**Kick-off: tracked solar panel cleaning vehicle**

Operators of ground-mounted solar farms lose yield to dust, and washing by hand is slow. They want a radio-controlled, battery-powered tracked vehicle, without a cab, that drives along the aisles and washes and brushes the glass. We plan 100 a year.

**Work**
- Tables tilt 10 to 30 degrees, with the lower glass edge 0.8 m above ground, on both sides of the aisle.
- One pass cleans a strip at least 1.25 m wide, at 1,500 m2 an hour while brushing.
- The ground makes the glass rise and fall by 100 mm relative to the vehicle. Neighbouring modules can stand 40 mm proud.
- No more than 23 kg may rest on the glass.
- One water fill lasts 25 minutes.

**Travel and transport**
- Climb 20% with a full tank; travel at 2.5 km/h; average ground pressure below 30 kPa.
- Parked, it fits a trailer space of 3.0 x 1.35 x 2.2 m (length, width, height).
- Dry mass is below 1,000 kg. The yards lift with 2 t shackles.

**Energy and safety**
- The supply is 48 V, to suit the sites' 50 A chargers. Connected motor power is at most 4.8 kW, and a charge lasts 5 hours of work.
- Any stop button, or loss of radio, removes power from all drives, to ISO 13849-1 PL d.
- It lives outdoors in dust, rain and strong sun.

**Money and means**
- Works cost: EUR 30,000 a machine. Tooling: EUR 20,000 in all.
- We are a steel fabricator. We have no foundry and no drawing presses, and machining hours are short.

## Design

**What the aisle and the glass ask**

Two demands pull against each other. The vehicle must be heavy enough to hold a head far out to one side, yet that head may put only 23 kg on the glass while the tracks cross rough ground. I plan on 850 kg dry and 80 L of water, so 930 kg or 9.1 kN.

A 20% climb takes 1.8 kN, and soft ground about 0.9 kN more. Belts 180 mm wide with 1,138 mm between wheel centres give 9.1 / (2 x 1.138 x 0.18) = 22 kPa. A 130 mm belt would give 31 kPa and miss the limit.

**Only the arm turns**

An excavator-style house that slews with the arm would carry batteries and tank round as a counterweight. With a 1,650 x 1,150 mm body its corners would swing at a radius of about 1,000 mm, far outside the tracks and toward the tables. So the body stays fixed and only a turntable slews, in a well through the shell. It turns 125 degrees each way, which serves both sides of the aisle.

The slew motor gives 1.27 N m x 160 x 100/18 x 0.76 = 860 N m. The stretched arm on a 20% cross slope asks about 250. At work the brake is lifted and the motor yields at 500 N m, about 190 N at the tip, so a table post pushes the head aside.

**Three joints, three separate oil circuits**

The boom is 1,365 mm between pins and the stick 1,094 mm. One central pump would need valves and a bundle of oil hoses through the slew centre and along the arm, above the customer's glass. Electric screws would avoid the oil, but they don't float freely. I choose electro-hydraulic actuators, each with its own motor, pump and holding valves, so no oil hoses run up the arm.

- Lift: 16 kN x 245 mm = 3.9 kN m; the stretched arm asks about 1.3.
- Stick: 14 kN x 77 mm = 1.08 kN m; about 0.63 is needed.
- Tilt: 540 N m; the 32 kg head, with its centre 0.32 m out, asks 100.

Boom and stick are boxes of S355 plate, 6 and 5 mm at the sides, with 5 mm rolled strips between. Cast joints would need an outside foundry, and patterns that eat into the EUR 20,000 for tooling. The main joints turn on 25 mm hardened pins in bronze bushes.

**Two floats for one sheet of glass**

A sprung slide alone would need 200 mm of stroke. With a 1.3 N/mm spring the load would change by 260 N over that, more than the whole allowance. So I split the job.

A linear guide in the head bracket gives 60 mm for quick, small bumps. Its spring carries 200 N at the bottom, 161 in mid float and 122 at the top. With 40 N less in mid float, the glass would bear an estimated 210 N at the extreme and 35 N of seal friction, together 25 kg. For slow, large changes a valve opens the lift cylinder to a 0.75 L gas accumulator, and the whole arm rides on it. The lift only pushes, so even with the valve shut the arm can press with no more than its own weight. That is still up to 0.4 kN at the brush's end. Near the glass with the valve shut, the controller therefore holds stick, tilt and slew still. It lets the boom turn at 1 degree a second or the tracks creep at 0.1 m/s, never both at once, and the slide's sensor stops either 20 mm before the upper stop. The boom then comes down at 35 mm/s and has 20 / 35 = 0.57 s to stop, and the tracks need at most 80 / 4 = 20 mm, in which a skid's ramp lifts the head 14. A 20 mm pin lets the head rock 6 degrees.

**A head that sweeps one way**

The order along the travel is water, distance sensors, skids, brush, squeegee. Six nozzles at 0.39 L/min wet the glass. Three polypropylene skids are ramped at 35 degrees, to climb an edge up to 46 mm above the glass. The sensors look 100 mm ahead of the skids, and a stop from 0.4 m/s should take 80.

The brush is 90 mm in diameter with 1,400 mm of tufted length. On dusty glass, 200 N at a 45 mm radius and half friction ask 4.5 N m; the motor gives 0.48 x 16 x 0.8 = 6.1. The stainless tube outgrows the steel rails in the sun, so the outer bearing rings can slide in their blocks.

One direction means that the vehicle cleans forwards on its right and backwards on its left. A symmetrical head would need a second set of sensors, skids and squeegee.

**Belts that stay on at full torque**

Each sprocket has a pitch radius of 155 mm. Rated torque gives 2 x 260 / 0.155 = 3.35 kN of pull, against the 2.7 kN of the climb. Peak torque puts 590 / 0.155 = 3.8 kN in a belt, and its two strands ask 7.6 kN of the idler. A die spring pressed 61 mm at 128 N/mm holds 7.8 kN. A hollow screw moves spring, rod and fork as one set, so taking up the belt leaves the preload alone.

**Steelwork without press tools**

At 100 a year, laser cutting, bending and welding carry nearly everything. The shell is therefore faceted: 2 mm sheet, straight bends, welded corners. Hull and deck are S235 plate and sawn tube. Sprockets and idler discs are cut from 450 HB wear plate. Rollers, hubs, axles and pins are turned.

Milling goes only where a fit needs it. The slewing ring's seats are cut after welding, and pin bores are reamed in line. The tank is the one piece that is moulded for us: rotational moulding needs a simple mould and saves welding a tank for each machine.

**Current, water and lines through the centre**

Two 51.2 V, 100 Ah packs stand behind the side doors. Drives, actuators, brush and pump add up to 3,000 + 400 + 600 + 600 + 150 + 45 = 4,795 W. Three stop buttons, the receiver's stop relays and the charging contact act on one safety relay, which alone feeds two contactors in series.

Leads and water hose drop into the hull, rise through the turntable's 84 mm hole and run inside boom and stick. The slew stop keeps them from winding up.

**Building it and getting back in**

Hull, deck and track frames are welded first. Then come running gear, slewing ring, turntable and boom, while there is still room to press the pins. Packs, tank and the wired electrics panel follow. The welded shell is lowered over the boom; then stick and head are pinned on.

Doors and hatches hang on hooks. The tank slides out at the rear, and the slew motor drops out through an opening in the belly.

**Check against the brief**

- Lower edge: met. At 30 degrees the brush reaches down to 550 + 1,365 sin 44.6° - 1,094 sin 26.3° - 305 = 719 mm, and lower on flatter tables.
- Strip: met, 1.40 m. Rate: met, 0.4 m/s x 1.4 m = 2,000 m2/h. Both sides: met, one of them in reverse.
- Steps of 40 mm: not yet shown. The skids' ramps reach 46 mm, but such an edge takes the slide to its top, where 187 N on them ask 187 x tan 35° = 131 N forward. Friction above 0.18 on the ramp brings that past the 190 N or so at which the slew yields at the tip. A flatter ramp or a higher yield has to be worked out before release.
- Following 100 mm: to be tested. At 30 degrees and a 0.8 m edge the boom has only 80 mm left downward; the slide's half stroke of 30 must supply the rest.
- 23 kg on the glass: met in mid float, at 309 - 161 = 148 N or 15 kg on a 10 degree table. Not yet shown at the extreme, where an estimated 170 N plus 35 N of seal friction is 205 N or 21 kg: too near the limit for an estimate, so it has to be worked out again from weighed parts. Nor is it shown on a 40 mm edge at 0.4 m/s: even with the valve open, the slide meets its stop after 30 mm, and the arm's inertia then presses too. That blow has to be calculated, and more upward stroke or a lower speed over edges chosen to suit. With the float valve shut, the slide's sensor stops boom and tracks before the upper stop, up to which the glass carries at most 309 - 122 = 187 N. Both loads, and how well the lighter brush cleans, are to be tested. Missed if a stop shuts the valve at 0.4 m/s on a module's edge: within the 80 mm that the tracks run on, the edge can lift the head 40, mid float has only 30 left, and the arm's weight then presses too. How the arm can keep floating until the tracks stand has to be worked out; the model doesn't have that yet.
- Water: met, (80 - 8) / 2.34 = 31 minutes.
- Climb: met, 3.35 against 2.7 kN. Speed: met, 2.9 km/h. Ground pressure: met, 22 kPa on average.
- Parked size: met, 2.68 x 1.19 x 1.96 m over stop buttons, guard screws and elbow.
- Mass: estimated at 850 kg, to be weighed. Shackles: four lifting eyes with 26 mm holes take them; the lift itself is to be tested.
- Supply and power: met, 48 V with a 50 A charging socket, and 4.8 kW of motors. Five hours: to be tested; 10.2 kWh allows 2 kW on average, and level work should take under 1.
- PL d: the relay is rated for it; the whole circuit is to be validated.
- Dust, rain and sun: to be tested.
- Cost and tooling: not costed. Laser-cut plate, one simple mould and little milling serve it. A priced parts list and a quote for the mould are still needed. Machining hours: not counted; the turning of eight rollers, four hubs and ten axles has to be added up.

Some weak spots stay open. The arm can reach the shell within its joint ranges, so the controller must keep it clear. Side stability, with a margin of about three by estimate, needs a tilt test. The track shields reach 136 mm from the axle line between the wheels too, as they do round them; cut off behind the guards' edge, at 114 mm, they would leave a 28 mm slot along the belts' straight runs. Now 142 - 136 = 6 mm stays open, to be probed on a tensioned belt, and people must keep away while it drives. Once an idler is drawn 15 mm forward to take up its belt, 6 + 15 = 21 mm opens round its front. Before release the shields must reach 15 mm further there, beside the belt's edge; the model doesn't have that yet.

design.py (build123d, millimetres) builds the pieces and their assembly, and ends with product, the parts list, where each made piece names the folder of its shop programs. Its other words: bodies: what moves as one, the first standing still; joins: how the copies of a body hold; joints: a tree, each at 0 in the pose drawn; stops: copies that meet at the end of a range; loops: pins that close a linkage; couples: gears, screws, belts and cables; rolls: how it runs on the floor; springs: their two ends; cables: drawn only; order: each copy with the way it comes from, and how far; show: about six seconds of the product at work; along: threaded on before the wire is fixed; yearly: how many are made in a year; spec: the ratings, loads, sizes and flows of such a product; drives: what moves each axis; tools: tool points with their payload. Part 1 of 6:

FILE: design.py
"""Tracked solar panel cleaner: a battery crawler with a slewing three-joint arm and a wet brush head."""

import math
from itertools import pairwise

from build123d import *


# ---------------------------------------------------------------- sizes
PITCH = {3: 0.5, 4: 0.7, 5: 0.8, 6: 1, 8: 1.25, 10: 1.5, 12: 1.75, 20: 2.5}  # ISO 261 coarse threads
CLEAR = {3: 3.4, 4: 4.5, 5: 5.5, 6: 6.6, 8: 9, 10: 11, 12: 13, 20: 21}  # ISO 273 clearance holes
LEAD_IN = 0.5  # chamfer on seats and shaft ends
RUNNING = 0.08  # play of a pin in its bush, off the pin; pressing the bush in takes up half of it
PRESSED = 0.04  # interference of a pin in its near cheek
TIGHT = 0.01  # interference of a ball bearing's seats
VENT_D = 5  # in each closed tube
CLINCH = {3: (4.2, 6.3, 1.5), 4: (5.4, 7.9, 2), 6: (8.7, 11, 4)}  # self-clinching nuts: hole, diameter, height
RIVET_HOLE, RIVET_GRIP = 4.2, 3.5  # ISO 15983 blind rivets, 4 mm

# Rubber tracks
TRACK_Y, TRACK_W = 485, 180
LINK_PITCH, LINKS, SPROCKET_TEETH = 65, 50, 15
AXLE_Z = 180
WHEEL_X = (LINKS - SPROCKET_TEETH) * LINK_PITCH / 4
PITCH_R = SPROCKET_TEETH * LINK_PITCH / math.tau
BELT_INNER_R, BELT_OUTER_R = 142, 162
TREAD_ROOT, TREAD_TIP, TREAD_SLANT = 40, 20, 22
GUIDE_GAP, GUIDE_W, GUIDE_H = 28, 16, 22  # horns inside the belt
WINDOW = (40, 24)  # for a sprocket tooth

# Track guards
GUARD_L, GUARD_H, GUARD_T = 1400, 230, 3
SHIELD_T, SHIELD_R, SHIELD_CLEAR = 1.5, 136, 4.5  # the dark sheet behind the pattern stands clear of the belt's edge
GUARD_SCREWS = [(x, z) for x in (-385, 385) for z in (-77, 77)]
CHEVRON_FIRST, CHEVRON_STEP, CHEVRON_L, CHEVRON_H, CHEVRON_NOSE = 236, 182, 136, 164, 46
ROSE_R, ROSE_TOOTH, ROSE_PETAL_R, ROSE_PETAL = 64, (18, 15), 32, (16, 40)

# Track frames and running gear
# The plates are welded on a gauge 0.4 wider than the axles, and the axles' screws draw them in
FRAME_GAP, FRAME_T, FRAME_H, FRAME_REAR_X = 114, 8, 210, -410
FRAME_OUT = FRAME_GAP / 2 + FRAME_T
FRAME_TOP_L, FRAME_TOP_T = 780, 6
GUARD_GAP = TRACK_W / 2 + SHIELD_CLEAR - FRAME_OUT
ROLLER_XS, ROLLER_D, ROLLER_W, ROLLER_WAIST = (-330, -110, 110, 330), 110, 104, (60, 64)
ROLLER_Z = AXLE_Z - BELT_INNER_R + ROLLER_D / 2
WHEEL_BEARING = (20, 47, 14)  # 6204
WHEEL_BORE, AXLE_SHOULDER_D, SPACER_D, SPACER_L = 40, 25, 26, 15
SEAL_W, SEAL_GAP = 7, 2  # DIN 3760 lip seals run on the spacers, with grease between them and the bearings
AXLE_SCREW, AXLE_THREAD_L = 12, 22
WHEEL_T, HUB_D, HUB_FLANGE_D, HUB_FLANGE_T, HUB_PCD = 20, 70, 128, 12, 102
TOOTH_R, TOOTH_ROOT, TOOTH_TIP = 160, 30, 14
SPROCKET_SCREWS, IDLER_SCREWS = 8, 6
IDLER_HUB_W, IDLER_HOLES = 86, (6, 52, 98)  # lightening holes: count, diameter, radius of their circle
FORK_GAP, FORK_T, FORK_H, FORK_X, FORK_BACK_T = 96, 8, 56, 380, 20
GUIDE_D, GUIDE_L, RECOIL, TAKE_UP = 30, 10, 25, 15
# Spring, rod and fork are one preloaded set. The adjuster moves all of it, so that taking up the belt leaves the preload as it is.
SPRING_D, SPRING_BORE, SPRING_L = 63, 38, 244  # ISO 10243 die spring, 305 free: 7.8 kN, and 11 kN at full recoil; peak torque asks 7.6
RECOIL_SLEEVE, RECOIL_SLEEVE_L = (33.7, 4), SPRING_L - RECOIL  # diameter, wall: it guides the spring and ends the recoil at any take-up
ADJUSTER_D, ADJUSTER_PITCH, ADJUSTER_L, ADJUSTER_FLANGE_T, ADJUSTER_RELIEF = 30, 2, 92, 8, (27, 4)  # relief: diameter, width
ADJUSTER_X, ADJUSTER_NUT_H = FORK_X - SPRING_L - ADJUSTER_L, 15  # its rear end; ISO 8675 nuts
BULKHEAD_X, BULKHEAD_T, BULKHEAD_DROP = 89, 12, 31
ROD_L, ROD_X = 440, 410  # long enough for its nut to draw the free spring down
NUT_WINDOWS, WINDOW_H = [(9, 128), (114, 42)], 90  # x, length: for a spanner on each side of the bulkhead

# Travel drives
TRAVEL_D, TRAVEL_L, TRAVEL_FLANGE_D, TRAVEL_FLANGE_T, TRAVEL_PCD, TRAVEL_SCREWS = 120, 320, 176, 12, 152, 8
TRAVEL_SHAFT_D, TRAVEL_KEY = 40, (12, 3.3)  # DIN 6885: width, depth of the hub's keyway
HUB_FROM, HUB_TO = -38, 20  # from the track's middle, outward
END_WASHER_D, END_WASHER_T = 56, 6
RELEASE_Z, RELEASE_D, RELEASE_R, RELEASE_HOLE = 292, 18, 58, 30  # each brake's hand release, behind a plug in the hull's rear wall
MOTOR_RING = (194, 5)  # diameter, wall: the tube that ties the frame plate to the hull round each gearbox

# Hull and deck
BODY_L, BODY_W, CORNER = 1650, 1150, 95
DECK_Z, DECK_T, TUBE, TUBE_WALL, TUBE_R = 440, 6, 40, 2, 4
RIM_MITRE = 22.5
HULL_TOP = DECK_Z - DECK_T - TUBE
HULL_W, HULL_SIDE_T, HULL_FLOOR_T, HULL_FLOOR_Z = 740, 5, 4, 108
HULL_INNER = HULL_W - 2 * HULL_SIDE_T
HULL_REAR_X = -700
HULL_LINE = [(HULL_REAR_X, HULL_TOP), (HULL_REAR_X, HULL_FLOOR_Z), (640, HULL_FLOOR_Z), (765, 210), (815, HULL_TOP)]
CROSS_TUBE, CROSS_XS, CROSS_Z = (80, 60, 4, 8), (-270, 330), 220  # width, height, wall, radius
CROSS_L = 2 * (TRACK_Y - FRAME_OUT)
RUNNER_L, JOIST_L = BODY_L - 2 * TUBE, HULL_W - 2 * TUBE
SERVICE_OPENING = (560, 280, 640)  # x, length, width
HOSE_HOLE = (-418, -250)
GROMMET_HOLE, GROMMET_BORE = 30, 24
BELLY_OPENING, BELLY_SCREWS, BELLY_W, BELLY_T = 240, 270, 296, 3  # under the slew motor and the travel motors' plugs
REAR_BELLY_X, DRAIN_D, DRAIN_XS = -530, 20, (-345, 570)
RATING_PLATE, RATING_PLATE_AT = (64, 26, 1), (-410, 331)
# Eight eyes for 2 t shackles: four on the slew bed to lift it by, and one at each corner of the hull to lash and tow it
SHACKLE_EYE_W, SHACKLE_EYE_L, SHACKLE_EYE_T, SHACKLE_HOLE = 60, 95, 10, 26
LIFTING_EYES, LASHING_OUT, REAR_EYE_Z, FRONT_EYE_UP = (430, 534), 35, 245, 64

# Slew
SLEW_X = -60
BED_L, BED_T, BED_HOLE, RING_OPENING = 670, 15, 150, (510, 560)
BED_DRAIN_D, BED_DRAINS = 30, (520, 590)  # rain from the well runs through them and out of the hull
MODULE, RING_TEETH, PINION_TEETH, BACKLASH = 4, 100, 18, 0.2
RING_BORE, RACE_D, RING_H, RING_STEP = 230, 310, 52, 12
SEAT_W, SEAT_DEPTH, SEAT_PLAY = 44, 2, 0.1  # each ring lies in a groove that is milled after welding, and is centred by its rim
BED_CLAMPS, TABLE_CLAMPS = (400, 590), (60, 220)  # holes that hold the two plates down meanwhile
RING_SCREWS, RING_INNER_PCD, RING_OUTER_PCD = 16, 262, 352
PINION_R, PINION_ANGLE = MODULE * (RING_TEETH + PINION_TEETH) / 2, 45
PINION_W, PINION_Z, PINION_WASHER_D = 34, 11, 38
FIXED_RING_D, RING_TOP_D = RACE_D - 0.2, MODULE * (RING_TEETH - 4)
COVER_W, COVER_T, COVER_RISE, COVER_GAP = 570, 2, 8, 3  # two halves, which lift out beside the turntable
COVER_SCREWS = [(272, 200), (-272, 220), (-272, 90)]  # all outside the sweep of the turntable's tail
RING_NIPPLE_ANGLES, EXTENSION_L = (90, 270), 25  # the ring is greased from above, through the turntable
SLEW_MOTOR_D, SLEW_FLANGE_D, SLEW_FLANGE_T, SLEW_PCD, SLEW_SCREWS = 100, 150, 9, 126, 6
SLEW_SHAFT_D, SLEW_KEY = 25, (8, 3.3)  # DIN 6885
KEYWAY_R = 0.5  # in the hardened pinion
TABLE_Z = HULL_TOP + RING_STEP + RING_H - 2 * SEAT_DEPTH
TABLE_T, TABLE_D, TABLE_HOLE, TABLE_TAIL = 18, 420, 84, (262, 180)
SLEW_RANGE, SLEW_STOP_T, SLEW_STOP_BACK, SLEW_STOP_FACE = 125, 20, 286, (196, 250)  # the turntable's tail meets the stop between these radii
FOOT = (-242, 550)  # x, z of the boom's pivot
LIFT_BASE_X = 30
FOOT_CHEEK_T, FOOT_CHEEK_R = 12, 45

# Shell
SKIN_T, SKIN_R, SHOULDER_Z, ROOF_Z = 2, 3, 795, 885
WALL_H, SHOULDER_H = SHOULDER_Z - DECK_Z, ROOF_Z - SHOULDER_Z
SEAM, DOOR_GAP = 0.85, 1.5  # each facet stops short of its outer edge for the corner weld
DOOR_X, DOOR_W, HATCH_W = -93, 630, 800
STILE_W, STILE_FOOT, STILE_NUT = (BODY_W - HATCH_W) / 2 - CORNER - SEAM, 72, 56
TAB_L, TAB_W, TAB_T, TAB_HOLE = 56, 20, 5, 12
WELL_L, WELL_W, WELL_FOOT = 590, 640, 30
WELL_SCREWS = (-200, 0, 200)
LATCH_HOLES, KEEPER_HOLES = [(52, -6.5), (52, 6.5)], [(-26, -6.5), (-26, 6.5)]
HATCH_LATCH_Y, SEAT_IN = 330, 30  # a lift-off panel's seats stand that far from its wall's edge
HATCH_SEAT_Y, HOOK_T, HOOK_H, HOOK_W, HOOK_DROP, HOOK_PLAY = 120, 3, 12, 6, 10, 0.5  # hooks hang a panel on its seats
FILLER_X, NECK_D, NECK_HOLE, FILLER_D = -500, 64, 90, 54
NECK_DROP, NECK_PITCH, CAP_D, CAP_THREAD_L = 17, 4, 74, 22  # the neck ends under the roof, so that the tank slides out
ROOF_BEAM_X = 705  # under the roof's front edge, where the head is parked
AERIAL_AT, AERIAL_HOLE = (-350, 420), 16.5
DISPLAY_AT, DISPLAY, DISPLAY_CUT, DISPLAY_SCREWS = (595, 150), (130, 200), (100, 170), (114, 184)
HANDSET_AT, HANDSET = (462, -345), (130, 120, 50)
SWITCH_Z, STOP_X, ISOLATOR_X, SOCKET_X = 700, 640, 530, 420  # on the far side
SWITCH_HOLE, SWITCH_SCREWS, STOP_HOLE = 50, [(-27, -27), (27, 27)], 22.5

# Boom and stick: x along each from its pivot, y across it
BOOM_L, BOOM_ANGLE, BOOM_W, BOOM_SIDE_T, FLANGE_T = 1365, 74.6, 100, 6, 5
BOOM_FOOT_R, BOOM_TOP_R = 62, 52
BOOM_BACK_KNEE, BOOM_FRONT_KNEE = (523, 116, 2000), (525, -3, 600)  # x, y, radius
BOOM_BACK_OPEN, BOOM_FRONT_OPEN = (10, 40), (230, 150)  # left open at foot and top
LINE_GUIDE, LINE_GUIDE_D = (1205, 21), 14  # the bar behind this screw holds the lines clear of the stick
LINE_GUIDES = [LINE_GUIDE, (957, 66)]
STICK_L, STICK_ANGLE, STICK_W, STICK_SIDE_T = 1094, -32.3, 76, 5
STICK_ROOT_R, STICK_NOSE_R, STICK_HEEL = 48, 42, (30, -65, 25)
STICK_TOP_KNEE, STICK_BOTTOM_KNEE = (304, 81, 1800), (251, -14, 400)
STICK_TOP_OPEN, STICK_BOTTOM_OPEN = (5, 95), (60, 30)
LUG_H, LUG_R, LUG_BASE, LUG_T, EYE_W = 27, 22, 80, 10, 30
LUG_GAP = EYE_W + 1
LIFT_LUG, STICK_BASE_LUG, LEAD_HOLE = 108, 336, 212  # along the boom's front, from its knee
STICK_ROD_LUG, TILT_BASE_LUG = 127, 494  # from the stick's knees: back along its bottom, on along its top
TILT_LEAD_HOLE = (715, 15)  # in the far side
STICK_SLOT = (1003, 56, 5)  # x, length, width: drains the box
PIVOT_D, EYE_D, PIN_HEAD_T, PIN_HEAD_OVER, PIN_PROUD = 25, 20, 5, 7, 0.5
PIN_SCREW, PIN_THREAD_L, RELIEF_W, RELIEF_DEPTH = 10, 21, 2, 0.5  # relief for the grinding wheel
NIPPLE_D, NIPPLE_THREAD_L, GREASEWAY_D, GREASEWAY_L = 6, 8, 5, 59
GREASE_HOLE_D, GREASE_HOLE_AT = 3, 50  # to the room between the two bushes
BOSS_D, BUSH_D, BUSH_L, BUSH_FLANGE_D, BUSH_FLANGE_T, END_FLOAT = 55, 32, 25, 42, 2, 0.5
DUST_SEAL = (52, 41, 3)  # stretched over the bush's flange, squeezed between boss and cheek
LEVER_TUBE = (32, 3)  # diameter, wall
FOOT_BOSS_L = 110
BOOM_GAP = BOOM_W - 2 * BOOM_SIDE_T
STICK_BOSS_L = BOOM_GAP - 2 * (BUSH_FLANGE_T + END_FLOAT)
FOOT_GAP = FOOT_BOSS_L + 2 * (BUSH_FLANGE_T + END_FLOAT)

# Electro-hydraulic actuators: barrel diameter and end, rod diameter and length, pod diameter, start and end
LIFT = (60, 357, 28, 410, 56, 75, 300)
STICK_RAM = (46, 334, 22, 325, 40, 60, 285)
TILT = (54, 277, 22, 250, 44, 50, 195)
EYE_WALL, TILT_PORTS = 8, [(165, 1, 32, 18, 7), (151, -1, 24, 18, 5)]  # port blocks on the barrel: x, side, length, width, height
# The lift actuator only pushes. At work its float valve opens it to a gas accumulator
FLOAT_VALVE_X, FLOAT_VALVE, FLOAT_COIL = 48, (40, 44, 112), (36, 50)  # block: length, width, height; coil: diameter, length
ACCUMULATOR_D, ACCUMULATOR_L, ACCUMULATOR_OUT, ACCUMULATOR_PORT = 121, 151, 94, (18, 1.5, 12)  # port: thread, pitch, length
# While the float valve is shut, a balancing valve fills the accumulator from the pump, to 40 bar at most, or bleeds it to the tank,
# until it stands at the cylinder's pressure
BALANCING_VALVE = (22, 18)  # the cartridge's head: diameter, length
# The tank on the lift's pump block feeds cylinder and accumulator. It takes 1.3 L of HV 32 oil, which is drawn from its floor
OIL_TANK_D, OIL_TANK_L, OIL_TANK_DROP, OIL_TANK_AT = 100, 210, 15, (76, 45)  # distance and angle from the pod
OIL_FILLER = (28, 14)  # breather cap with dipstick: diameter, height

# Head: x along it from the inner end, y up from the rails' underside, z toward the near side
# The rails are welded on a gauge 0.4 wider than the blocks, whose screws draw the walls in
HEAD_L, HEAD_ANGLE, HEAD_GAP = 1845, -19, 100
RAIL_H, RAIL_W, RAIL_WALL, RAIL_R, CAP_T = 45, 25, 2, 4, 3
HEAD_W = HEAD_GAP + 2 * RAIL_W
HOOD_FROM, HOOD_TO, HOOD_W, HOOD_TOP, HOOD_T, HOOD_R = 190, 1760, 112, 80, 1.5, 4
NOSE_H, INNER_NOSE, OUTER_NOSE = 34, (178, 8), (84, 22)  # length, slope
NOSE_HOLE, BRUSH_PLUG_LEAN = (70, -25), 27  # the brush motor's lead comes up beside the stick's path
RAIL_VENTS = [(30, 35), (830, 22)]  # in the near rail
RAIL_DRAIN_IN = 12  # from each end of the head, in both rails' undersides
SADDLE_FROM, SADDLE_TO, SADDLE_TOP, SADDLE_T, SADDLE_R = 562, 800, 96, 6, 8
SADDLE_NOTCH = (83, 84)  # length, width: takes the stick's nose when the head rises
BRACKET_GAP, BRACKET_Y, DOUBLER_T = HEAD_W + 6, SADDLE_TOP + 2, 4  # the cheeks straddle the saddle
BRACKET_W, WRIST_BOSS_L = BRACKET_GAP + 2 * BOOM_SIDE_T, BRACKET_GAP - 2 * (BUSH_FLANGE_T + END_FLOAT)
TILT_PIN, LEVER_PIN, LEVER_R = (606, 185), (745, 302), 34
CHEEK_REAR, CHEEK_FRONT, CHEEK_SHOULDER, CHEEK_THROAT = 568, 774, 226, (690, 236, 25)
DOUBLER_FRONT, WEB_Y, WEB_H, WEB_HOLE = (635, 646), 204, 84, (262, -52)  # y, z: the sensor leads pass here
WEB_X = CHEEK_FRONT - 6
CHEEK_HOLE = (738, 245)  # hose and brush lead leave the far cheek here
BRUSH_Y, BRUSH_D, BRUSH_FROM, BRUSH_L, BRUSH_CORE_D, BRUSH_ROWS = 22, 90, 273, 1440, 50, 10
SHAFT_D, SHAFT_WALL, CROSS_PIN_D, CROSS_PIN_X = 38, 2, 4, 10
CORE_GROWTH = 4  # each core ends short of the brush's middle, for the plastic's growth in the sun; its last tufts lean over the gap
BRUSH_BEARING = (12, 32, 14)  # 2201, self-aligning
# The outer rings slide in H7 seats and stand clear of the shoulders, so that the stainless tube can grow between the steel rails
BRUSH_SEAT_D, BRUSH_SEAT_L = BRUSH_BEARING[1] + 0.02, BRUSH_BEARING[2] + END_FLOAT
STUB_SPIGOT, STUB_COLLAR, STUB_SHOULDER, STUB_JOURNAL = 30, 6, 4, 15
STUB_END_D, STUB_END_L, COUPLING_PIN_D, COUPLING_PIN_L, COUPLING_PIN_IN = 10, 21, 3, 28, 7
MOTOR_BLOCK_T, BEARING_BLOCK_T, BLOCK_H, BLOCK_SCREW_YS = 14, 20, 44, (12, 33)
DOWEL_D, DOWEL_L, DOWEL_X, DOWEL_SPOTS = 8, 70, 189, [(-27, 0), (27, 0)]  # they hold the motor in line with the bearing
DOWEL_HOLE = DOWEL_D - 0.02  # a press fit in aluminium
BLOCK_SCREW, BLOCK_THREAD_L, BLOCK_BORE = 6, 14, 28  # the shoulder touches the outer ring only
BRUSH_MOTOR_X, BRUSH_MOTOR_D, BRUSH_MOTOR_L, BRUSH_PILOT_D, BRUSH_MOTOR_PCD = 186, 42, 115, 25, 35
MOTOR_COUNTERBORE = (8, 4.4)  # DIN 974: the motor's screws lie sunk, clear of the coupling
COUPLING_X, COUPLING_D, COUPLING_L, BRUSH_SHAFT_D, BRUSH_KEY = 203, 30, 35, 8, (3, 1.4)  # DIN 6885
SPIDER_T = 10  # jaw coupling size 14: each shaft fills its 11 long hub and ends clear of the spider
BEARING_XS = (BRUSH_FROM - STUB_COLLAR - STUB_SHOULDER, BRUSH_FROM + BRUSH_L + STUB_COLLAR + STUB_SHOULDER)
BLOCK_XS = (BRUSH_MOTOR_X + MOTOR_BLOCK_T / 2, BEARING_XS[0] - BEARING_BLOCK_T / 2, BEARING_XS[1] + BEARING_BLOCK_T / 2)
# The far rail leads: water, sensors, skids, brush, squeegee. At work the glass lies at y = -16.
WIPER_X, WIPER_L, WIPER_W = 950, 1620, 18
WIPER_H, WIPER_T, WIPER_RAKE = 23, 3, 35  # drawn free, as low as the bristles: the glass bends the trailing blade up by 7, with 15 N a metre
WIPER_RIVETS, WIPER_RIVET_Z = range(-780, 781, 390), -3
# Three skids lift the head over an edge that stands up to 46 above the glass
SKIDS, SKID_GAP, SKID_T, SKID_TOP, SKID_CORNER, SKID_RAMP, SKID_ANGLE = 3, 4, 4, 32, -13, 75, 35
SKID_RIVETS, SKID_RIVET_Y, SKID_SLOT = (-200, 0, 200), 11, 9  # the outer two lie in slots, for the plastic's growth in the sun
SKID_WINDOW, SKID_WINDOW_AT = (28, 13), 39  # in the ramp, for the riveter's nose
# Two M18 x 1 sensors look down between the fans, 100 ahead of the skids and 49 above the glass
SONAR_XS, SONAR_OUT, SONAR_PLATE, SONAR_LAP = (400, 1560), 160, (180, 50, 5), 17
COUPLER_OUT, COUPLER, COUPLER_SCREWS = 35, (44, 44, 15), (-14, 14)  # on the inner sonar plate: hose and brush lead unplug here
SENSOR_BOX_X, SENSOR_BOX = 1595, (110, 56, 20)
PIPE_D, PIPE_WALL, PIPE_FROM, PIPE_TO, PIPE_Y, PIPE_Z, PIPE_R = 10, 2, 142, 1825, 62, 62, 25  # out along the near rail, back along the far one
# Six fans, each 380 wide on the glass, wet it 280 ahead of the far rail: 6 x 0.39 = 2.4 L/min at 3 bar
JET_XS, JET_D, JET_THREAD, JET_PITCH, JET_DIP, JET_L = range(255, 1750, 290), 0.7, 5, 0.5, 15, 8
CLIP_XS, CLIP_SCREW_Z, CLIP_T = (205, 445, 1205, 1670), 46, 6  # inboard of the saddle the hood is bare for the stick's width
TIE_HOLE, TIE_RISE, TIE_XS = 5, 9.5, (1140, 1380)  # push-mount ties
LEAD_CLAMP_XS, LEAD_CLAMP_Z, LEAD_CLAMP_W, LEAD_CLAMP_T = (832, 875), 15, 12, 1.6
VALVE_X, VALVE_L, VALVE_D, VALVE_LEVER = 122, 56, 22, (104, -32)  # lever: length, angle

# Float, inside the bracket. The head rises on a linear guide and rocks on a pin; in the air it hangs on both stops.
# At work it lies on its bristles with its own weight, less what the spring carries. The guide takes the quick, small bumps,
# and the floating boom the large ones.
FLOAT, ROCK = 60, 6
ROCK_PIN, ROCK_LUG_R, ROCK_LUG_REAR, ROCK_LUG_NOSE, ROCK_GAP = (735, 128), 18, 20, 12, 100
ROCK_BOSS_D, ROCK_BUSH = 36, (23, 20, 30, 1.5)  # bush: diameter, length, flange diameter and thickness
ROCK_BOSS_L = ROCK_GAP - 2 * (ROCK_BUSH[3] + END_FLOAT)
SLIDE_X, SLIDE_H, SLIDE_RAIL, SLIDE_BLOCK = 688, 40, (23, 150, 22), (48, 84, 34)  # ISO 12090 profile rail guide, size 25
SLIDE_RAIL_Y, SLIDE_BLOCK_Y, SLIDE_RAIL_PITCH, SLIDE_SCREWS = 177, 205, 60, (35, 35)
POST_T, POST_W, POST_RIM_R, POST_HEEL, POST_TOE, TOE_TOP = 15, 28, 26, (664, 680), 795, 116
POST_Z = SLIDE_H - BRACKET_GAP / 2
# The tongue stands in a slot on the near side. When the head is knocked sideways, slot and linear guide take that as a couple.
TONGUE_Z, TONGUE_T, TONGUE_W, TONGUE_PLAY = 31, 12, 36, (0.5, 3)  # play on each side: along the head, across it
TONGUE_GUIDE_Y, TONGUE_GUIDE_T, TONGUE_GUIDE_RIM = 214, 8, 10
RELIEF_AT, ARM_Y, ARM_T, ARM_W, ARM_OVER, SHELF_T = (686, 48), 100, 10, 40, 16, 8
SHELF_Y = ARM_Y + ARM_T + FLOAT
RELIEF_SPRING = (30, 24.8, 60)  # diameter, bore, length as it hangs; 214 free at 1.3 N/mm: 200 N, and 122 N at the top
ROD_SLEEVE, STOP_SLEEVE = (16, 2.5), (22, 5.5)  # diameter, wall

# Parking leg: x, y from its pivot. Between rows the head rests on it, on the roof's front end; for work it is folded up by hand.
LEG_PIVOT, LEG_STOP_R, LEG_SWING = (770, 20), 60, 215
LEG_INNER_T, LEG_T, LEG_GAP, LEG_HUB_R, STOP_HEAD_R = 8, 4, 28, 22, 8
LEG_BODY = [(64, -82, 25), (-18, -254, 60), (-110, -254, 20), (-160, -228, 4), (-104, -96, 8), (-54, -40, 6)]
LEG_WHEEL, LEG_WHEEL_D, LEG_WHEEL_W = (-71, -218), 110, 27
LEG_STRAP_SCREW, LEG_SCREWS = (-29, -86), [(1, -43), (-138, -216)]
STRAP_L, STRAP_W, STRAP_T = 190, 56, 3
LEG_BOSS_D, LEG_BOSS_PROUD, FRICTION_T, DISC_SPRINGS_L, LEG_PIN_D = 25, 16.5, 3, 5, 12
SLEEVE_D, SLEEVE_WALL = 16, 3.5

# Inside the shell
PACK, PACK_Y, PACK_FOOT = (480, 200, 250), 445, 5
PACK_SCREWS = [(x, y) for x in (-254, 254) for y in (-50, 50)]
TANK, TANK_X, TANK_R, TANK_WALL = (330, 740, 380), -605, 25, 5
TANK_OUTLET, TANK_LEVEL, TANK_OUTLET_D = (55, 45), (-45, 45), 20
TANK_STRAP_XS, TANK_STRAP_W, TANK_STRAP_T, TANK_STRAP_FOOT = (-715, -590), 30, 3, 38
TANK_STOP, GATE_T, GATE_FOOT, GATE_SCREWS = (300, 70, 6), 5, 41, (-110, 110)  # the rear one unscrews
TANK_GAP, TANK_PAD, TANK_PAD_IN, STOP_PAD_YS = 8, (60, 30, 12), 60, (-100, 0, 100)  # foam takes up the moulding's 1%
PUMP_AT, PUMP_SCREWS = (-560, -490), (70, 70)
PANEL_X, PANEL_W, PANEL_H, PANEL_T, PANEL_FOOT = 296, 820, 425, 4, 55
PANEL_SCREWS, GUSSET_H = (-385, -45, 45, 385), 400
UPPER_ROW, LOWER_ROW = 345, 140
TRAVEL_DRIVER, TRAVEL_DRIVER_XS = (110, 150, 60), (-300, 300)
AXIS_DRIVER, AXIS_DRIVER_XS = (70, 130, 44), (-180, -90, 0, 90, 180)
INCLINOMETER, INCLINOMETER_X, INCLINOMETER_Y, INCLINOMETER_BUS = (36, 60, 36), 379, 185, -8
RADIO, RADIO_X = (70, 80, 36), -345
CONVERTER, CONVERTER_X = (80, 80, 36), -240
FUSE_BOX, FUSE_BOX_X = (160, 80, 60), 190
CONTACTOR, CONTACTOR_X = (96, 80, 60), 335
SAFETY_RELAY, SAFETY_RELAY_X = (46, 80, 60), 82
BOX, BOX_X, BOX_WALL, BOX_LID_T, BOX_BOSS_H = (200, 130, 48), -45, 3, 4, 10
BOX_LID_SCREWS, BOX_GLAND_XS, BOX_GLAND_Z = (184, 114), [23 * k - 57.5 for k in range(6)], 15
BOARD, BOARD_T, BOARD_R, BOARD_SCREWS = (160, 90), 1.6, 3, (148, 78)
EAR, PLUG_L = 14, 12
SUPPLY_PLUG, MOTOR_PLUG = (26, 40), (36, 55)  # diameter, length: 2 x 10 mm2, and 3 x 10 mm2 with brake and encoder


# ---------------------------------------------------------------- sketch helpers
def polar(r, angle):
    return r * math.cos(math.radians(angle)), r * math.sin(math.radians(angle))


def grid(x, y):
    """The four corners of a centred rectangle."""
    return [(a * x / 2, b * y / 2) for a in (-1, 1) for b in (-1, 1)]


def bolt_circle(pcd, count):
    return [polar(pcd / 2, (k + 0.5) * 360 / count) for k in range(count)]


def heading(a, b):
    return math.degrees(math.atan2(b[1] - a[1], b[0] - a[0]))


def toward(a, b, distance):
    """The point at that distance from a, on the line to b."""
    x, y = polar(distance, heading(a, b))
    return a[0] + x, a[1] + y


def tangent(centre, r, point, turn):
    """Where a line from the point touches the circle, anticlockwise (turn 1) or clockwise (-1) of the point."""
    x, y = polar(r, heading(centre, point) + turn * math.degrees(math.acos(r / math.dist(centre, point[:2]))))
    return centre[0] + x, centre[1] + y


def outline(corners):
    """A polygon; a third number at a corner is its radius."""
    with BuildSketch() as sketch:
        Polygon(*[c[:2] for c in corners], align=None)
        for corner in corners:
            if len(corner) > 2:
                fillet(sketch.vertices().sort_by_distance(corner[:2])[0], corner[2])
    return sketch.sketch


def folded(points, t, r):
    """The section of a bent sheet. Its right-hand face runs through the points, and r is the radius inside each bend."""
    path = [Vector(*p[:2]) for p in points]
    lefts = [(b - a).normalized().rotate(Axis.Z, 90) for a, b in pairwise(path)]
    mitres = [lefts[0], *((a + b) / (1 + a.dot(b)) for a, b in pairwise(lefts)), lefts[-1]]
    turns_left = [a.cross(b).Z > 0 for a, b in pairwise(lefts)]
    right_radii = [(), *((r + t * left,) for left in turns_left), ()]
    left_radii = [(), *((r + t * (not left),) for left in turns_left), ()]
    right = [(p.X, p.Y, *radius) for p, radius in zip(path, right_radii)]
    left = [(p.X + m.X * t, p.Y + m.Y * t, *radius) for p, m, radius in zip(path, mitres, left_radii)]
    return outline(right + left[::-1])


def box_section(w, h, wall, r):
    with BuildSketch() as sketch:
        RectangleRounded(w, h, r)
        RectangleRounded(w - 2 * wall, h - 2 * wall, r - wall, mode=Mode.SUBTRACT)
    return sketch.sketch


def gear_section(teeth, root_fillet=0):
    """A spur gear with 20 degree involute flanks and a tooth on +X."""
    pitch_r = MODULE * teeth / 2
    base_r, root_r, tip_r = pitch_r * math.cos(math.radians(20)), pitch_r - 1.25 * MODULE, pitch_r + MODULE

    def half_angle(r):
        roll = math.acos(min(base_r / r, 1))
        at_pitch = (math.pi * MODULE / 2 - BACKLASH) / (2 * pitch_r) + math.tan(math.radians(20)) - math.radians(20)
        return math.degrees(at_pitch - math.tan(roll) + roll)

    flank = (max(base_r, root_r), pitch_r, tip_r)
    edges = []
    for middle in (360 * k / teeth for k in range(teeth)):
        for way in (-1, 1):
            edges.append(Edge.make_three_point_arc(*(polar(r, middle + way * half_angle(r)) for r in flank)))
            if base_r > root_r:
                edges.append(Edge.make_line(*(polar(r, middle + way * half_angle(base_r)) for r in (root_r, base_r))))
        edges.append(Edge.make_line(*(polar(tip_r, middle + way * half_angle(tip_r)) for way in (-1, 1))))
        gap = (half_angle(root_r), 180 / teeth, 360 / teeth - half_angle(root_r))
        edges.append(Edge.make_three_point_arc(*(polar(root_r, middle + a) for a in gap)))
    face = Face(Wire(edges))
    return face.fillet_2d(root_fillet, [v for v in face.vertices() if math.hypot(v.X, v.Y) < root_r + 1e-3]) if root_fillet else face


# ---------------------------------------------------------------- feature helpers
UP = (Align.CENTER, Align.CENTER, Align.MIN)
DOWN = (Align.CENTER, Align.CENTER, Align.MAX)


def holes(d, spots):
    """Round holes in the sketch that is being drawn."""
    with Locations(*spots):
        Circle(d / 2, mode=Mode.SUBTRACT)


def round_bar(d, z0, z1, mode=Mode.ADD):
    with Locations((0, 0, z0)):
        Cylinder(d / 2, z1 - z0, align=UP, mode=mode)


def drill(d, depth, *places):
    """Holes down the Z axis of each place."""
    with Locations(*places):
        Cylinder(d / 2, depth, align=DOWN, mode=Mode.SUBTRACT)


def tap(d, depth, *places):
    """Blind threads, each drilled four pitches deeper."""
    drill(d, depth, *places)
    drill(round(d - PITCH[d], 1), depth + 4 * PITCH[d], *places)


def rims(builder, *circles):
    """The round edges about Z that have these diameters and heights."""
    edges = builder.edges().filter_by(GeomType.CIRCLE)
    return [e for e in edges for d, z in circles if abs(2 * e.radius - d) < 1e-3 and (e.arc_center - Vector(0, 0, z)).length < 1e-3]


def facing(point, way, x_dir=None):
    """A place whose Z axis points that way."""
    return Location(Plane(point, x_dir=x_dir, z_dir=way))


FLIP = Rot(180, 0, 0)

# ---------------------------------------------------------------- edges of boom and stick
BOOM_BACK = [tangent((0, 0), BOOM_FOOT_R, BOOM_BACK_KNEE, 1), BOOM_BACK_KNEE, tangent((BOOM_L, 0), BOOM_TOP_R, BOOM_BACK_KNEE, -1)]
BOOM_FRONT = [tangent((0, 0), BOOM_FOOT_R, BOOM_FRONT_KNEE, -1), BOOM_FRONT_KNEE, tangent((BOOM_L, 0), BOOM_TOP_R, BOOM_FRONT_KNEE, 1)]
STICK_TOP = [tangent((0, 0), STICK_ROOT_R, STICK_TOP_KNEE, 1), STICK_TOP_KNEE, tangent((STICK_L, 0), STICK_NOSE_R, STICK_TOP_KNEE, -1)]
STICK_BOTTOM = [STICK_HEEL, STICK_BOTTOM_KNEE, tangent((STICK_L, 0), STICK_NOSE_R, STICK_BOTTOM_KNEE, 1)]


def on_edge(knee, end, distance, out):
    """A place on a link's edge, with Y out of the link: to the left (1) or right (-1) of the way from knee to end."""
    return Pos(*toward(knee, end, distance)) * Rot(0, 0, heading(knee, end) + (0 if out > 0 else 180))


def on_shoulder(along):
    """A place half way up a shell panel's shoulder, with X along the panel and Z outward."""
    return facing((-CORNER / 2, WALL_H + SHOULDER_H / 2, along), (SHOULDER_H, CORNER, 0), (0, 0, 1))


BOOM_LEAD_HOLE = on_edge(*BOOM_FRONT[1:], LEAD_HOLE, -1) * Rot(-90, 0, 0)


BELLY_SPOTS = [(SLEW_X + polar(PINION_R, PINION_ANGLE)[0], polar(PINION_R, PINION_ANGLE)[1]), (REAR_BELLY_X, 0)]

RELEASE_Y = TRACK_Y - FRAME_GAP / 2 - RELEASE_Z
GLACIS = Pos(*toward(*HULL_LINE[2:4], FRONT_EYE_UP)) * Rot(0, 0, heading(*HULL_LINE[2:4]) - 90)
LASHING_PLACES = [Pos(HULL_REAR_X, REAR_EYE_Z) * Rot(0, 0, 180), GLACIS]  # on the floor's outer face, with X outward

def make_hull_floor():
    line = [*HULL_LINE[:-1], toward(HULL_LINE[-1], HULL_LINE[-2], 1.2)]
    with BuildPart() as floor:
        extrude(folded(line, HULL_FLOOR_T, 5), HULL_INNER / 2, both=True)
        drill(DRAIN_D, HULL_FLOOR_T, *(facing((x, HULL_FLOOR_Z, 0), (0, -1, 0)) for x in DRAIN_XS))
        for x, y in BELLY_SPOTS:
            belly = facing((x, HULL_FLOOR_Z, -y), (0, -1, 0), (1, 0, 0))
            drill(CLINCH[6][0], HULL_FLOOR_T, *(belly * Pos(*spot) for spot in grid(BELLY_SCREWS, BELLY_SCREWS)))
            with BuildSketch(belly):
                RectangleRounded(BELLY_OPENING, BELLY_OPENING, 20)
            extrude(amount=-HULL_FLOOR_T, mode=Mode.SUBTRACT)
        drill(RELEASE_HOLE, HULL_FLOOR_T, *(facing((HULL_REAR_X, AXLE_Z, way * RELEASE_Y), (-1, 0, 0)) for way in (-1, 1)))
        with Locations(*(place * Pos(0, 0, way * HULL_INNER / 2) for place in LASHING_PLACES for way in (-1, 1))):
            Box(4 * HULL_FLOOR_T, SHACKLE_EYE_W + 0.6, 2 * SHACKLE_EYE_T, mode=Mode.SUBTRACT)
    return floor.part


def make_shackle_eye():
    with BuildPart() as plate:
        with BuildSketch():
            Circle(SHACKLE_EYE_W / 2)
            Rectangle(SHACKLE_EYE_L, SHACKLE_EYE_W, align=(Align.MAX, Align.CENTER))
            holes(SHACKLE_HOLE, [(0, 0)])
        extrude(amount=SHACKLE_EYE_T)
    return plate.part


def make_belly_plate():
    with BuildPart() as plate:
        with BuildSketch():
            RectangleRounded(BELLY_W, BELLY_W, 13)
            holes(CLEAR[6], grid(BELLY_SCREWS, BELLY_SCREWS))
        extrude(amount=BELLY_T)
    return plate.part


def make_hull_side():
    w, h, _, r = CROSS_TUBE
    with BuildPart() as side:
        with BuildSketch():
            add(outline([HULL_LINE[0], *((*p, 9) for p in HULL_LINE[1:-1]), HULL_LINE[-1]]))
            holes(TRAVEL_D + 4, [(-WHEEL_X, AXLE_Z)])
            holes(GUIDE_D + 6, [(WHEEL_X, AXLE_Z)])  # for the driver at the idler's inner screw
            with Locations(*((x, CROSS_Z) for x in CROSS_XS)):
                RectangleRounded(w + 0.3, h + 0.3, r, mode=Mode.SUBTRACT)
        extrude(amount=HULL_SIDE_T)
    return side.part


def vented_tube(section, length):
    with BuildPart() as tube:
        extrude(box_section(*section), length / 2, both=True)
        drill(VENT_D, section[2], facing((0, -section[1] / 2, 0), (0, -1, 0)))
    return tube.part


def make_cross_tube():
    return vented_tube(CROSS_TUBE, CROSS_L)


def make_motor_ring():
    return pipe_length(*MOTOR_RING, (CROSS_L - HULL_W) / 2)


def make_deck_runner():
    return vented_tube((TUBE, TUBE, TUBE_WALL, TUBE_R), RUNNER_L)


def make_deck_joist():
    return vented_tube((TUBE, TUBE, TUBE_WALL, TUBE_R), JOIST_L)


def mitred_tube(length, rivets=(), mitre=RIM_MITRE):
    """Deck tube, mitred at both ends; length is that of its long face, on +X."""
    with BuildPart() as tube:
        extrude(box_section(TUBE, TUBE, TUBE_WALL, TUBE_R), length / 2, both=True)
        for end in (-1, 1):
            x, z = polar(1, 90 + mitre)
            split(bisect_by=Plane((TUBE / 2, 0, end * length / 2), z_dir=(x, 0, end * z)), keep=Keep.BOTTOM)
        for y, z in rivets:
            drill(RIVET_HOLE, TUBE_WALL, facing((TUBE / 2, y, z), (1, 0, 0)))
    return tube.part


def make_rim_side():
    return mitred_tube(BODY_L - 2 * CORNER)


def make_rim_corner():
    return mitred_tube(CORNER * math.sqrt(2))


def make_rim_end():
    return mitred_tube(BODY_W - 2 * CORNER, [(TUBE / 2 + DECK_T + y, way * HATCH_LATCH_Y + z) for way in (-1, 1) for y, z in KEEPER_HOLES])


PACK_BOLTS = [(DOOR_X + x, side * PACK_Y + y) for side in (-1, 1) for x, y in PACK_SCREWS]
STRAP_BOLT_Y = TANK[1] / 2 + TANK_GAP + TANK_STRAP_FOOT - 20
STRAP_BOLTS = [(x, side * STRAP_BOLT_Y) for x in TANK_STRAP_XS for side in (-1, 1)]
PUMP_BOLTS = [(PUMP_AT[0] + x, PUMP_AT[1] + y) for x, y in grid(*PUMP_SCREWS)]
PANEL_BOLTS = [(PANEL_X + PANEL_FOOT - 20, y) for y in PANEL_SCREWS]
WELL_BOLT_IN = WELL_FOOT - 11
WELL_BOLTS = [(SLEW_X + x, side * (WELL_W / 2 - WELL_BOLT_IN)) for side in (-1, 1) for x in WELL_SCREWS]
COVER_BOLTS = [(SLEW_X + x, side * y) for side in (-1, 1) for x, y in COVER_SCREWS]
GATE_BOLT_OUT = GATE_FOOT - 14
GATE_BOLTS = [(TANK_X - TANK[0] / 2 - TANK_GAP - GATE_BOLT_OUT, y) for y in GATE_SCREWS]
STILE_BOLTS = grid(BODY_L - 2 * STILE_NUT, HATCH_W + STILE_W)


def make_deck_plate():
    with BuildPart() as deck:
        with BuildSketch() as plan:
            Rectangle(BODY_L, BODY_W)
            chamfer(plan.vertices(), CORNER)
            with Locations((SLEW_X, 0)):
                RectangleRounded(*RING_OPENING, 20, mode=Mode.SUBTRACT)
            with Locations((SERVICE_OPENING[0], 0)):
                RectangleRounded(*SERVICE_OPENING[1:], 20, mode=Mode.SUBTRACT)
            holes(GROMMET_HOLE, [HOSE_HOLE])
            holes(6, PACK_BOLTS + STRAP_BOLTS + PANEL_BOLTS + WELL_BOLTS + COVER_BOLTS + GATE_BOLTS)
            holes(5, PUMP_BOLTS)
            holes(CLEAR[6], STILE_BOLTS)
        extrude(amount=DECK_T)
    return deck.part


def ring_seat(d, z):
    """The groove for a ring of that diameter, from that height up."""
    with BuildSketch(Plane.XY.offset(z)) as groove:
        Circle((d + SEAT_PLAY) / 2)
        Circle((d + SEAT_PLAY) / 2 - SEAT_W, mode=Mode.SUBTRACT)
    extrude(groove.sketch, SEAT_DEPTH, mode=Mode.SUBTRACT)


def slew_bed_plate(pilot_d):
    x, y = polar(PINION_R, PINION_ANGLE)
    with BuildPart() as bed:
        with BuildSketch():
            Rectangle(BED_L, HULL_INNER)
            holes(BED_HOLE, [(0, 0)])
            holes(BED_DRAIN_D, grid(*BED_DRAINS))
            holes(CLEAR[8], grid(*BED_CLAMPS))
            holes(12, bolt_circle(RING_INNER_PCD, RING_SCREWS))
            holes(pilot_d, [(x, y)])
            holes(8, [(x + a, y + b) for a, b in bolt_circle(SLEW_PCD, SLEW_SCREWS)])
        extrude(amount=BED_T)
    return bed.part


def make_slew_bed():
    with BuildPart() as bed:
        add(slew_bed_plate(SLEW_MOTOR_D))
        ring_seat(FIXED_RING_D, BED_T - SEAT_DEPTH)
    return bed.part


def frame_plate_section():
    """What both plates of a track frame have: the rollers' screw holes and the idler's slot."""
    with BuildSketch() as plate:
        with Locations((0, AXLE_Z)):
            SlotCenterToCenter(2 * WHEEL_X, FRAME_H)
        holes(CLEAR[12], [(x, ROLLER_Z) for x in ROLLER_XS])
        with Locations((WHEEL_X + (TAKE_UP - RECOIL) / 2, AXLE_Z)):
            SlotCenterToCenter(RECOIL + TAKE_UP - 0.4, GUIDE_D + 0.4, mode=Mode.SUBTRACT)
    return plate.sketch


def make_inner_frame_plate():
    with BuildPart() as plate:
        with BuildSketch():
            add(frame_plate_section())
            holes(TRAVEL_D + 0.4, [(-WHEEL_X, AXLE_Z)])
            holes(8, [(x - WHEEL_X, z + AXLE_Z) for x, z in bolt_circle(TRAVEL_PCD, TRAVEL_SCREWS)])
        extrude(amount=FRAME_T)
    return plate.part


def make_outer_frame_plate():
    with BuildPart() as plate:
        with BuildSketch() as side:
            add(frame_plate_section())
            split(bisect_by=Plane.YZ.offset(FRAME_REAR_X))
            fillet(side.vertices().group_by(Axis.X)[0], 10)
            holes(6, [(x, z + AXLE_Z) for x, z in GUARD_SCREWS])
            for x, length in NUT_WINDOWS:
                with Locations((x, AXLE_Z)):
                    RectangleRounded(length, WINDOW_H, 10, mode=Mode.SUBTRACT)
        extrude(amount=FRAME_T)
    return plate.part


def make_frame_top():
    with BuildPart() as top:
        with BuildSketch():
            RectangleRounded(FRAME_TOP_L, 2 * FRAME_OUT, 3)
        extrude(amount=FRAME_TOP_T)
    return top.part


def make_bulkhead():
    with BuildPart() as bulkhead:
        with BuildSketch():
            with Locations((0, -BULKHEAD_DROP)):
                Rectangle(FRAME_GAP, FRAME_H / 2 + BULKHEAD_DROP, align=(Align.CENTER, Align.MIN))
            holes(ADJUSTER_D + 1, [(0, 0)])
        extrude(amount=BULKHEAD_T)
    return bulkhead.part


def sleeve(d, bore, length, bevel=0):
    with BuildPart() as ring:
        round_bar(d, 0, length)
        Hole(bore / 2)
        if bevel:
            chamfer(ring.edges().filter_by(GeomType.CIRCLE), bevel)
    return ring.part


def pipe_length(d, wall, length):
    return sleeve(d, d - 2 * wall, length)


def bearing_seats(hub, width, axle_length):
    """Bores a wheel for its seals and its two bearings, which stand one spacer in from the axle's ends."""
    seat, floor = WHEEL_BEARING[1] - TIGHT, axle_length / 2 - SPACER_L - WHEEL_BEARING[2]
    Hole(WHEEL_BORE / 2)
    drill(seat, width / 2 - floor, Pos(0, 0, width / 2), FLIP * Pos(0, 0, width / 2))
    chamfer(rims(hub, (seat, width / 2), (seat, -width / 2)), 1)


def make_roller():
    with BuildPart() as roller:
        Cylinder(ROLLER_D / 2, ROLLER_W)
        chamfer(roller.edges().filter_by(GeomType.CIRCLE), 2)
        with BuildSketch(Plane.XZ):  # the waist clears the belt's horns
            with Locations((ROLLER_WAIST[0] / 2, 0)):
                Rectangle(ROLLER_D, ROLLER_WAIST[1], align=(Align.MIN, Align.CENTER))
        revolve(mode=Mode.SUBTRACT)
        bearing_seats(roller, ROLLER_W, FRAME_GAP)
    return roller.part


def wheel_axle(length):
    journal = WHEEL_BEARING[0] + TIGHT
    with BuildPart() as axle:
        Cylinder(journal / 2, length)
        chamfer(axle.edges().filter_by(GeomType.CIRCLE), LEAD_IN)
        Cylinder(AXLE_SHOULDER_D / 2, length - 2 * (SPACER_L + WHEEL_BEARING[2]))
        tap(AXLE_SCREW, AXLE_THREAD_L, Pos(0, 0, length / 2), FLIP * Pos(0, 0, length / 2))
    return axle.part


def make_roller_axle():
    return wheel_axle(FRAME_GAP)


def make_idler_axle():
    return wheel_axle(FORK_GAP)


def make_axle_spacer():
    return sleeve(SPACER_D, WHEEL_BEARING[0] + 0.5, SPACER_L, LEAD_IN)


def hub_flange(screws):
    """The flange that a wheel disc is screwed to, on the inner side of the track's middle."""
    with BuildSketch(Plane.XY.offset(-WHEEL_T / 2)) as flange:
        Circle(HUB_FLANGE_D / 2)
        holes(10, bolt_circle(HUB_PCD, screws))
    return flange.sketch


def make_idler_hub():
    with BuildPart() as hub:
        Cylinder(HUB_D / 2, IDLER_HUB_W)
        chamfer(hub.edges().filter_by(GeomType.CIRCLE), 1)
        extrude(hub_flange(IDLER_SCREWS), -HUB_FLANGE_T)
        bearing_seats(hub, IDLER_HUB_W, FORK_GAP)
    return hub.part


def make_idler_disc():
    count, d, r = IDLER_HOLES
    with BuildPart() as disc:
        with BuildSketch():
            Circle(BELT_INNER_R)
            holes(HUB_D + 0.4, [(0, 0)])
            holes(CLEAR[10], bolt_circle(HUB_PCD, IDLER_SCREWS))
            with PolarLocations(r, count):
                Circle(d / 2, mode=Mode.SUBTRACT)
        extrude(amount=WHEEL_T)
    return disc.part


def make_sprocket():
    root_x = math.sqrt(BELT_INNER_R**2 - (TOOTH_ROOT / 2) ** 2)
    tooth = outline([(root_x, -TOOTH_ROOT / 2), (TOOTH_R, -TOOTH_TIP / 2, 4), (TOOTH_R, TOOTH_TIP / 2, 4), (root_x, TOOTH_ROOT / 2), (HUB_D, 0)])
    with BuildPart() as sprocket:
        with BuildSketch():
            Circle(BELT_INNER_R)
            with PolarLocations(0, SPROCKET_TEETH, start_angle=180):
                add(tooth)
            holes(HUB_D + 0.4, [(0, 0)])
            holes(CLEAR[10], bolt_circle(HUB_PCD, SPROCKET_SCREWS))
            holes(IDLER_HOLES[1], [polar(IDLER_HOLES[2], 180 + 72 * k) for k in range(5)])
        extrude(amount=WHEEL_T)
    return sprocket.part


def keyed_bore(d, key, r=0):
    with BuildSketch() as bore:
        Circle(d / 2)
        Rectangle(d / 2 + key[1], key[0], align=(Align.MIN, Align.CENTER))
        if r:
            fillet(bore.vertices().group_by(Axis.X)[-1], r)
    return bore.sketch


def make_sprocket_hub():
    with BuildPart() as hub:
        round_bar(HUB_D, HUB_FROM, HUB_TO)
        extrude(hub_flange(SPROCKET_SCREWS), -HUB_FLANGE_T)
        Hole(TRAVEL_SHAFT_D / 2)
        chamfer(rims(hub, *((d, z) for d in (HUB_D, TRAVEL_SHAFT_D) for z in (HUB_FROM, HUB_TO))), 1)
        extrude(keyed_bore(TRAVEL_SHAFT_D, TRAVEL_KEY), HUB_TO - HUB_FROM, both=True, mode=Mode.SUBTRACT)
    return hub.part


def make_end_washer():
    return sleeve(END_WASHER_D, CLEAR[12], END_WASHER_T)


def make_fork_arm():
    with BuildPart() as arm:
        with BuildSketch():
            Circle(FORK_H / 2)
            Rectangle(WHEEL_X - FORK_X, FORK_H, align=(Align.MAX, Align.CENTER))
            holes(CLEAR[12], [(0, 0)])
        extrude(amount=FORK_T)
    return arm.part


def make_fork_back():
    with BuildPart() as back:
        with BuildSketch():
            Rectangle(FORK_GAP, FORK_H)
            holes(20, [(0, 0)])
        extrude(amount=FORK_BACK_T)
    return back.part


ADJUSTER_SHANK = ADJUSTER_L - ADJUSTER_FLANGE_T
ADJUSTER_THREAD_L = ADJUSTER_SHANK - ADJUSTER_RELIEF[1]


def make_track_adjuster():
    """A hollow screw in the bulkhead: the spring stands on its flange, and the rod's nut on its other end."""
    with BuildPart() as adjuster:
        round_bar(ADJUSTER_D, 0, ADJUSTER_THREAD_L)
        round_bar(ADJUSTER_RELIEF[0], ADJUSTER_THREAD_L, ADJUSTER_SHANK)
        round_bar(SPRING_D, ADJUSTER_SHANK, ADJUSTER_L)
        Hole(CLEAR[20] / 2)
        chamfer(rims(adjuster, (ADJUSTER_D, 0)), 1)
        chamfer(rims(adjuster, (SPRING_D, ADJUSTER_L), (CLEAR[20], ADJUSTER_L)), LEAD_IN)
    return adjuster.part


def make_recoil_sleeve():
    """It stands on the fork's back, with a 2 mm TIG fillet that stays inside the spring's bore."""
    return pipe_length(*RECOIL_SLEEVE, RECOIL_SLEEVE_L)


def make_guide_bush():
    return sleeve(GUIDE_D, CLEAR[12], GUIDE_L, LEAD_IN)


def make_track_guard():
    # The chevrons' tips end in a 3 mm cut, the least that the laser leaves clean
    upper = [(-CHEVRON_L + 2, CHEVRON_H / 2), (-CHEVRON_L, CHEVRON_H / 2 - 2.2)]
    chevron = outline([(0, 0), *upper, (-CHEVRON_NOSE, 0), *((x, -y) for x, y in upper[::-1])])
    with BuildPart() as guard:
        with BuildSketch():
            SlotOverall(GUARD_L, GUARD_H)
            for k in range(3):
                with PolarLocations(CHEVRON_FIRST + k * CHEVRON_STEP, 2):
                    add(chevron, mode=Mode.SUBTRACT)
            with PolarLocations(ROSE_R, 8):
                RectangleRounded(*ROSE_TOOTH, 2, mode=Mode.SUBTRACT)
            with PolarLocations(ROSE_PETAL_R, 4):
                w, h = ROSE_PETAL
                add(outline([(0, -h / 2 - 3, 3), (w / 2 + 2, 0, 25), (0, h / 2 + 3, 3), (-w / 2 - 2, 0, 25)]), mode=Mode.SUBTRACT)
            holes(CLEAR[6], GUARD_SCREWS)
        extrude(amount=GUARD_T)
    return guard.part


def make_track_shield():
    """Closes the guard's pattern, and the gap all along the belt's inside, to fingers, until take-up draws the idler forward."""
    with BuildPart() as shield:
        with BuildSketch():
            SlotCenterToCenter(2 * WHEEL_X, 2 * SHIELD_R)
            holes(CLEAR[6], GUARD_SCREWS)
        extrude(amount=SHIELD_T)
    return shield.part


def make_guard_spacer():
    return sleeve(SLEEVE_D, SLEEVE_D - 2 * SLEEVE_WALL, GUARD_GAP)


# ---------------------------------------------------------------- slew
def pinion_blank():
    with BuildPart() as blank:
        round_bar(MODULE * (PINION_TEETH + 2), 0, PINION_W)
        Hole(SLEW_SHAFT_D / 2)
        chamfer(rims(blank, (SLEW_SHAFT_D, 0), (SLEW_SHAFT_D, PINION_W)), LEAD_IN)
    return blank.part


def make_pinion():
    with BuildPart() as pinion:
        extrude(gear_section(PINION_TEETH, root_fillet=MODULE / 2), PINION_W, dir=(0, 0, 1))
        Hole(SLEW_SHAFT_D / 2)
        chamfer(rims(pinion, (SLEW_SHAFT_D, 0), (SLEW_SHAFT_D, PINION_W)), LEAD_IN)
        extrude(keyed_bore(SLEW_SHAFT_D, SLEW_KEY, KEYWAY_R), PINION_W, mode=Mode.SUBTRACT)
    return pinion.part


def make_pinion_washer():
    return sleeve(PINION_WASHER_D, CLEAR[10], END_WASHER_T)


def slew_stop_outline(clear=0, throat=(TABLE_D / 2 + 4, 35)):
    """Its two flanks lie along the sides of the turntable's tail at the ends of the slew."""
    turn = Rot(0, 0, 180 - SLEW_RANGE)
    inner, outer = (tuple((turn * Pos(r, clear - TABLE_TAIL[1] / 2)).position)[:2] for r in SLEW_STOP_FACE)
    half = [throat, inner, (outer[0], outer[1] + clear), (SLEW_STOP_BACK, outer[1] + clear)]
    return outline([*((x, -y) for x, y in half), *half[::-1]])
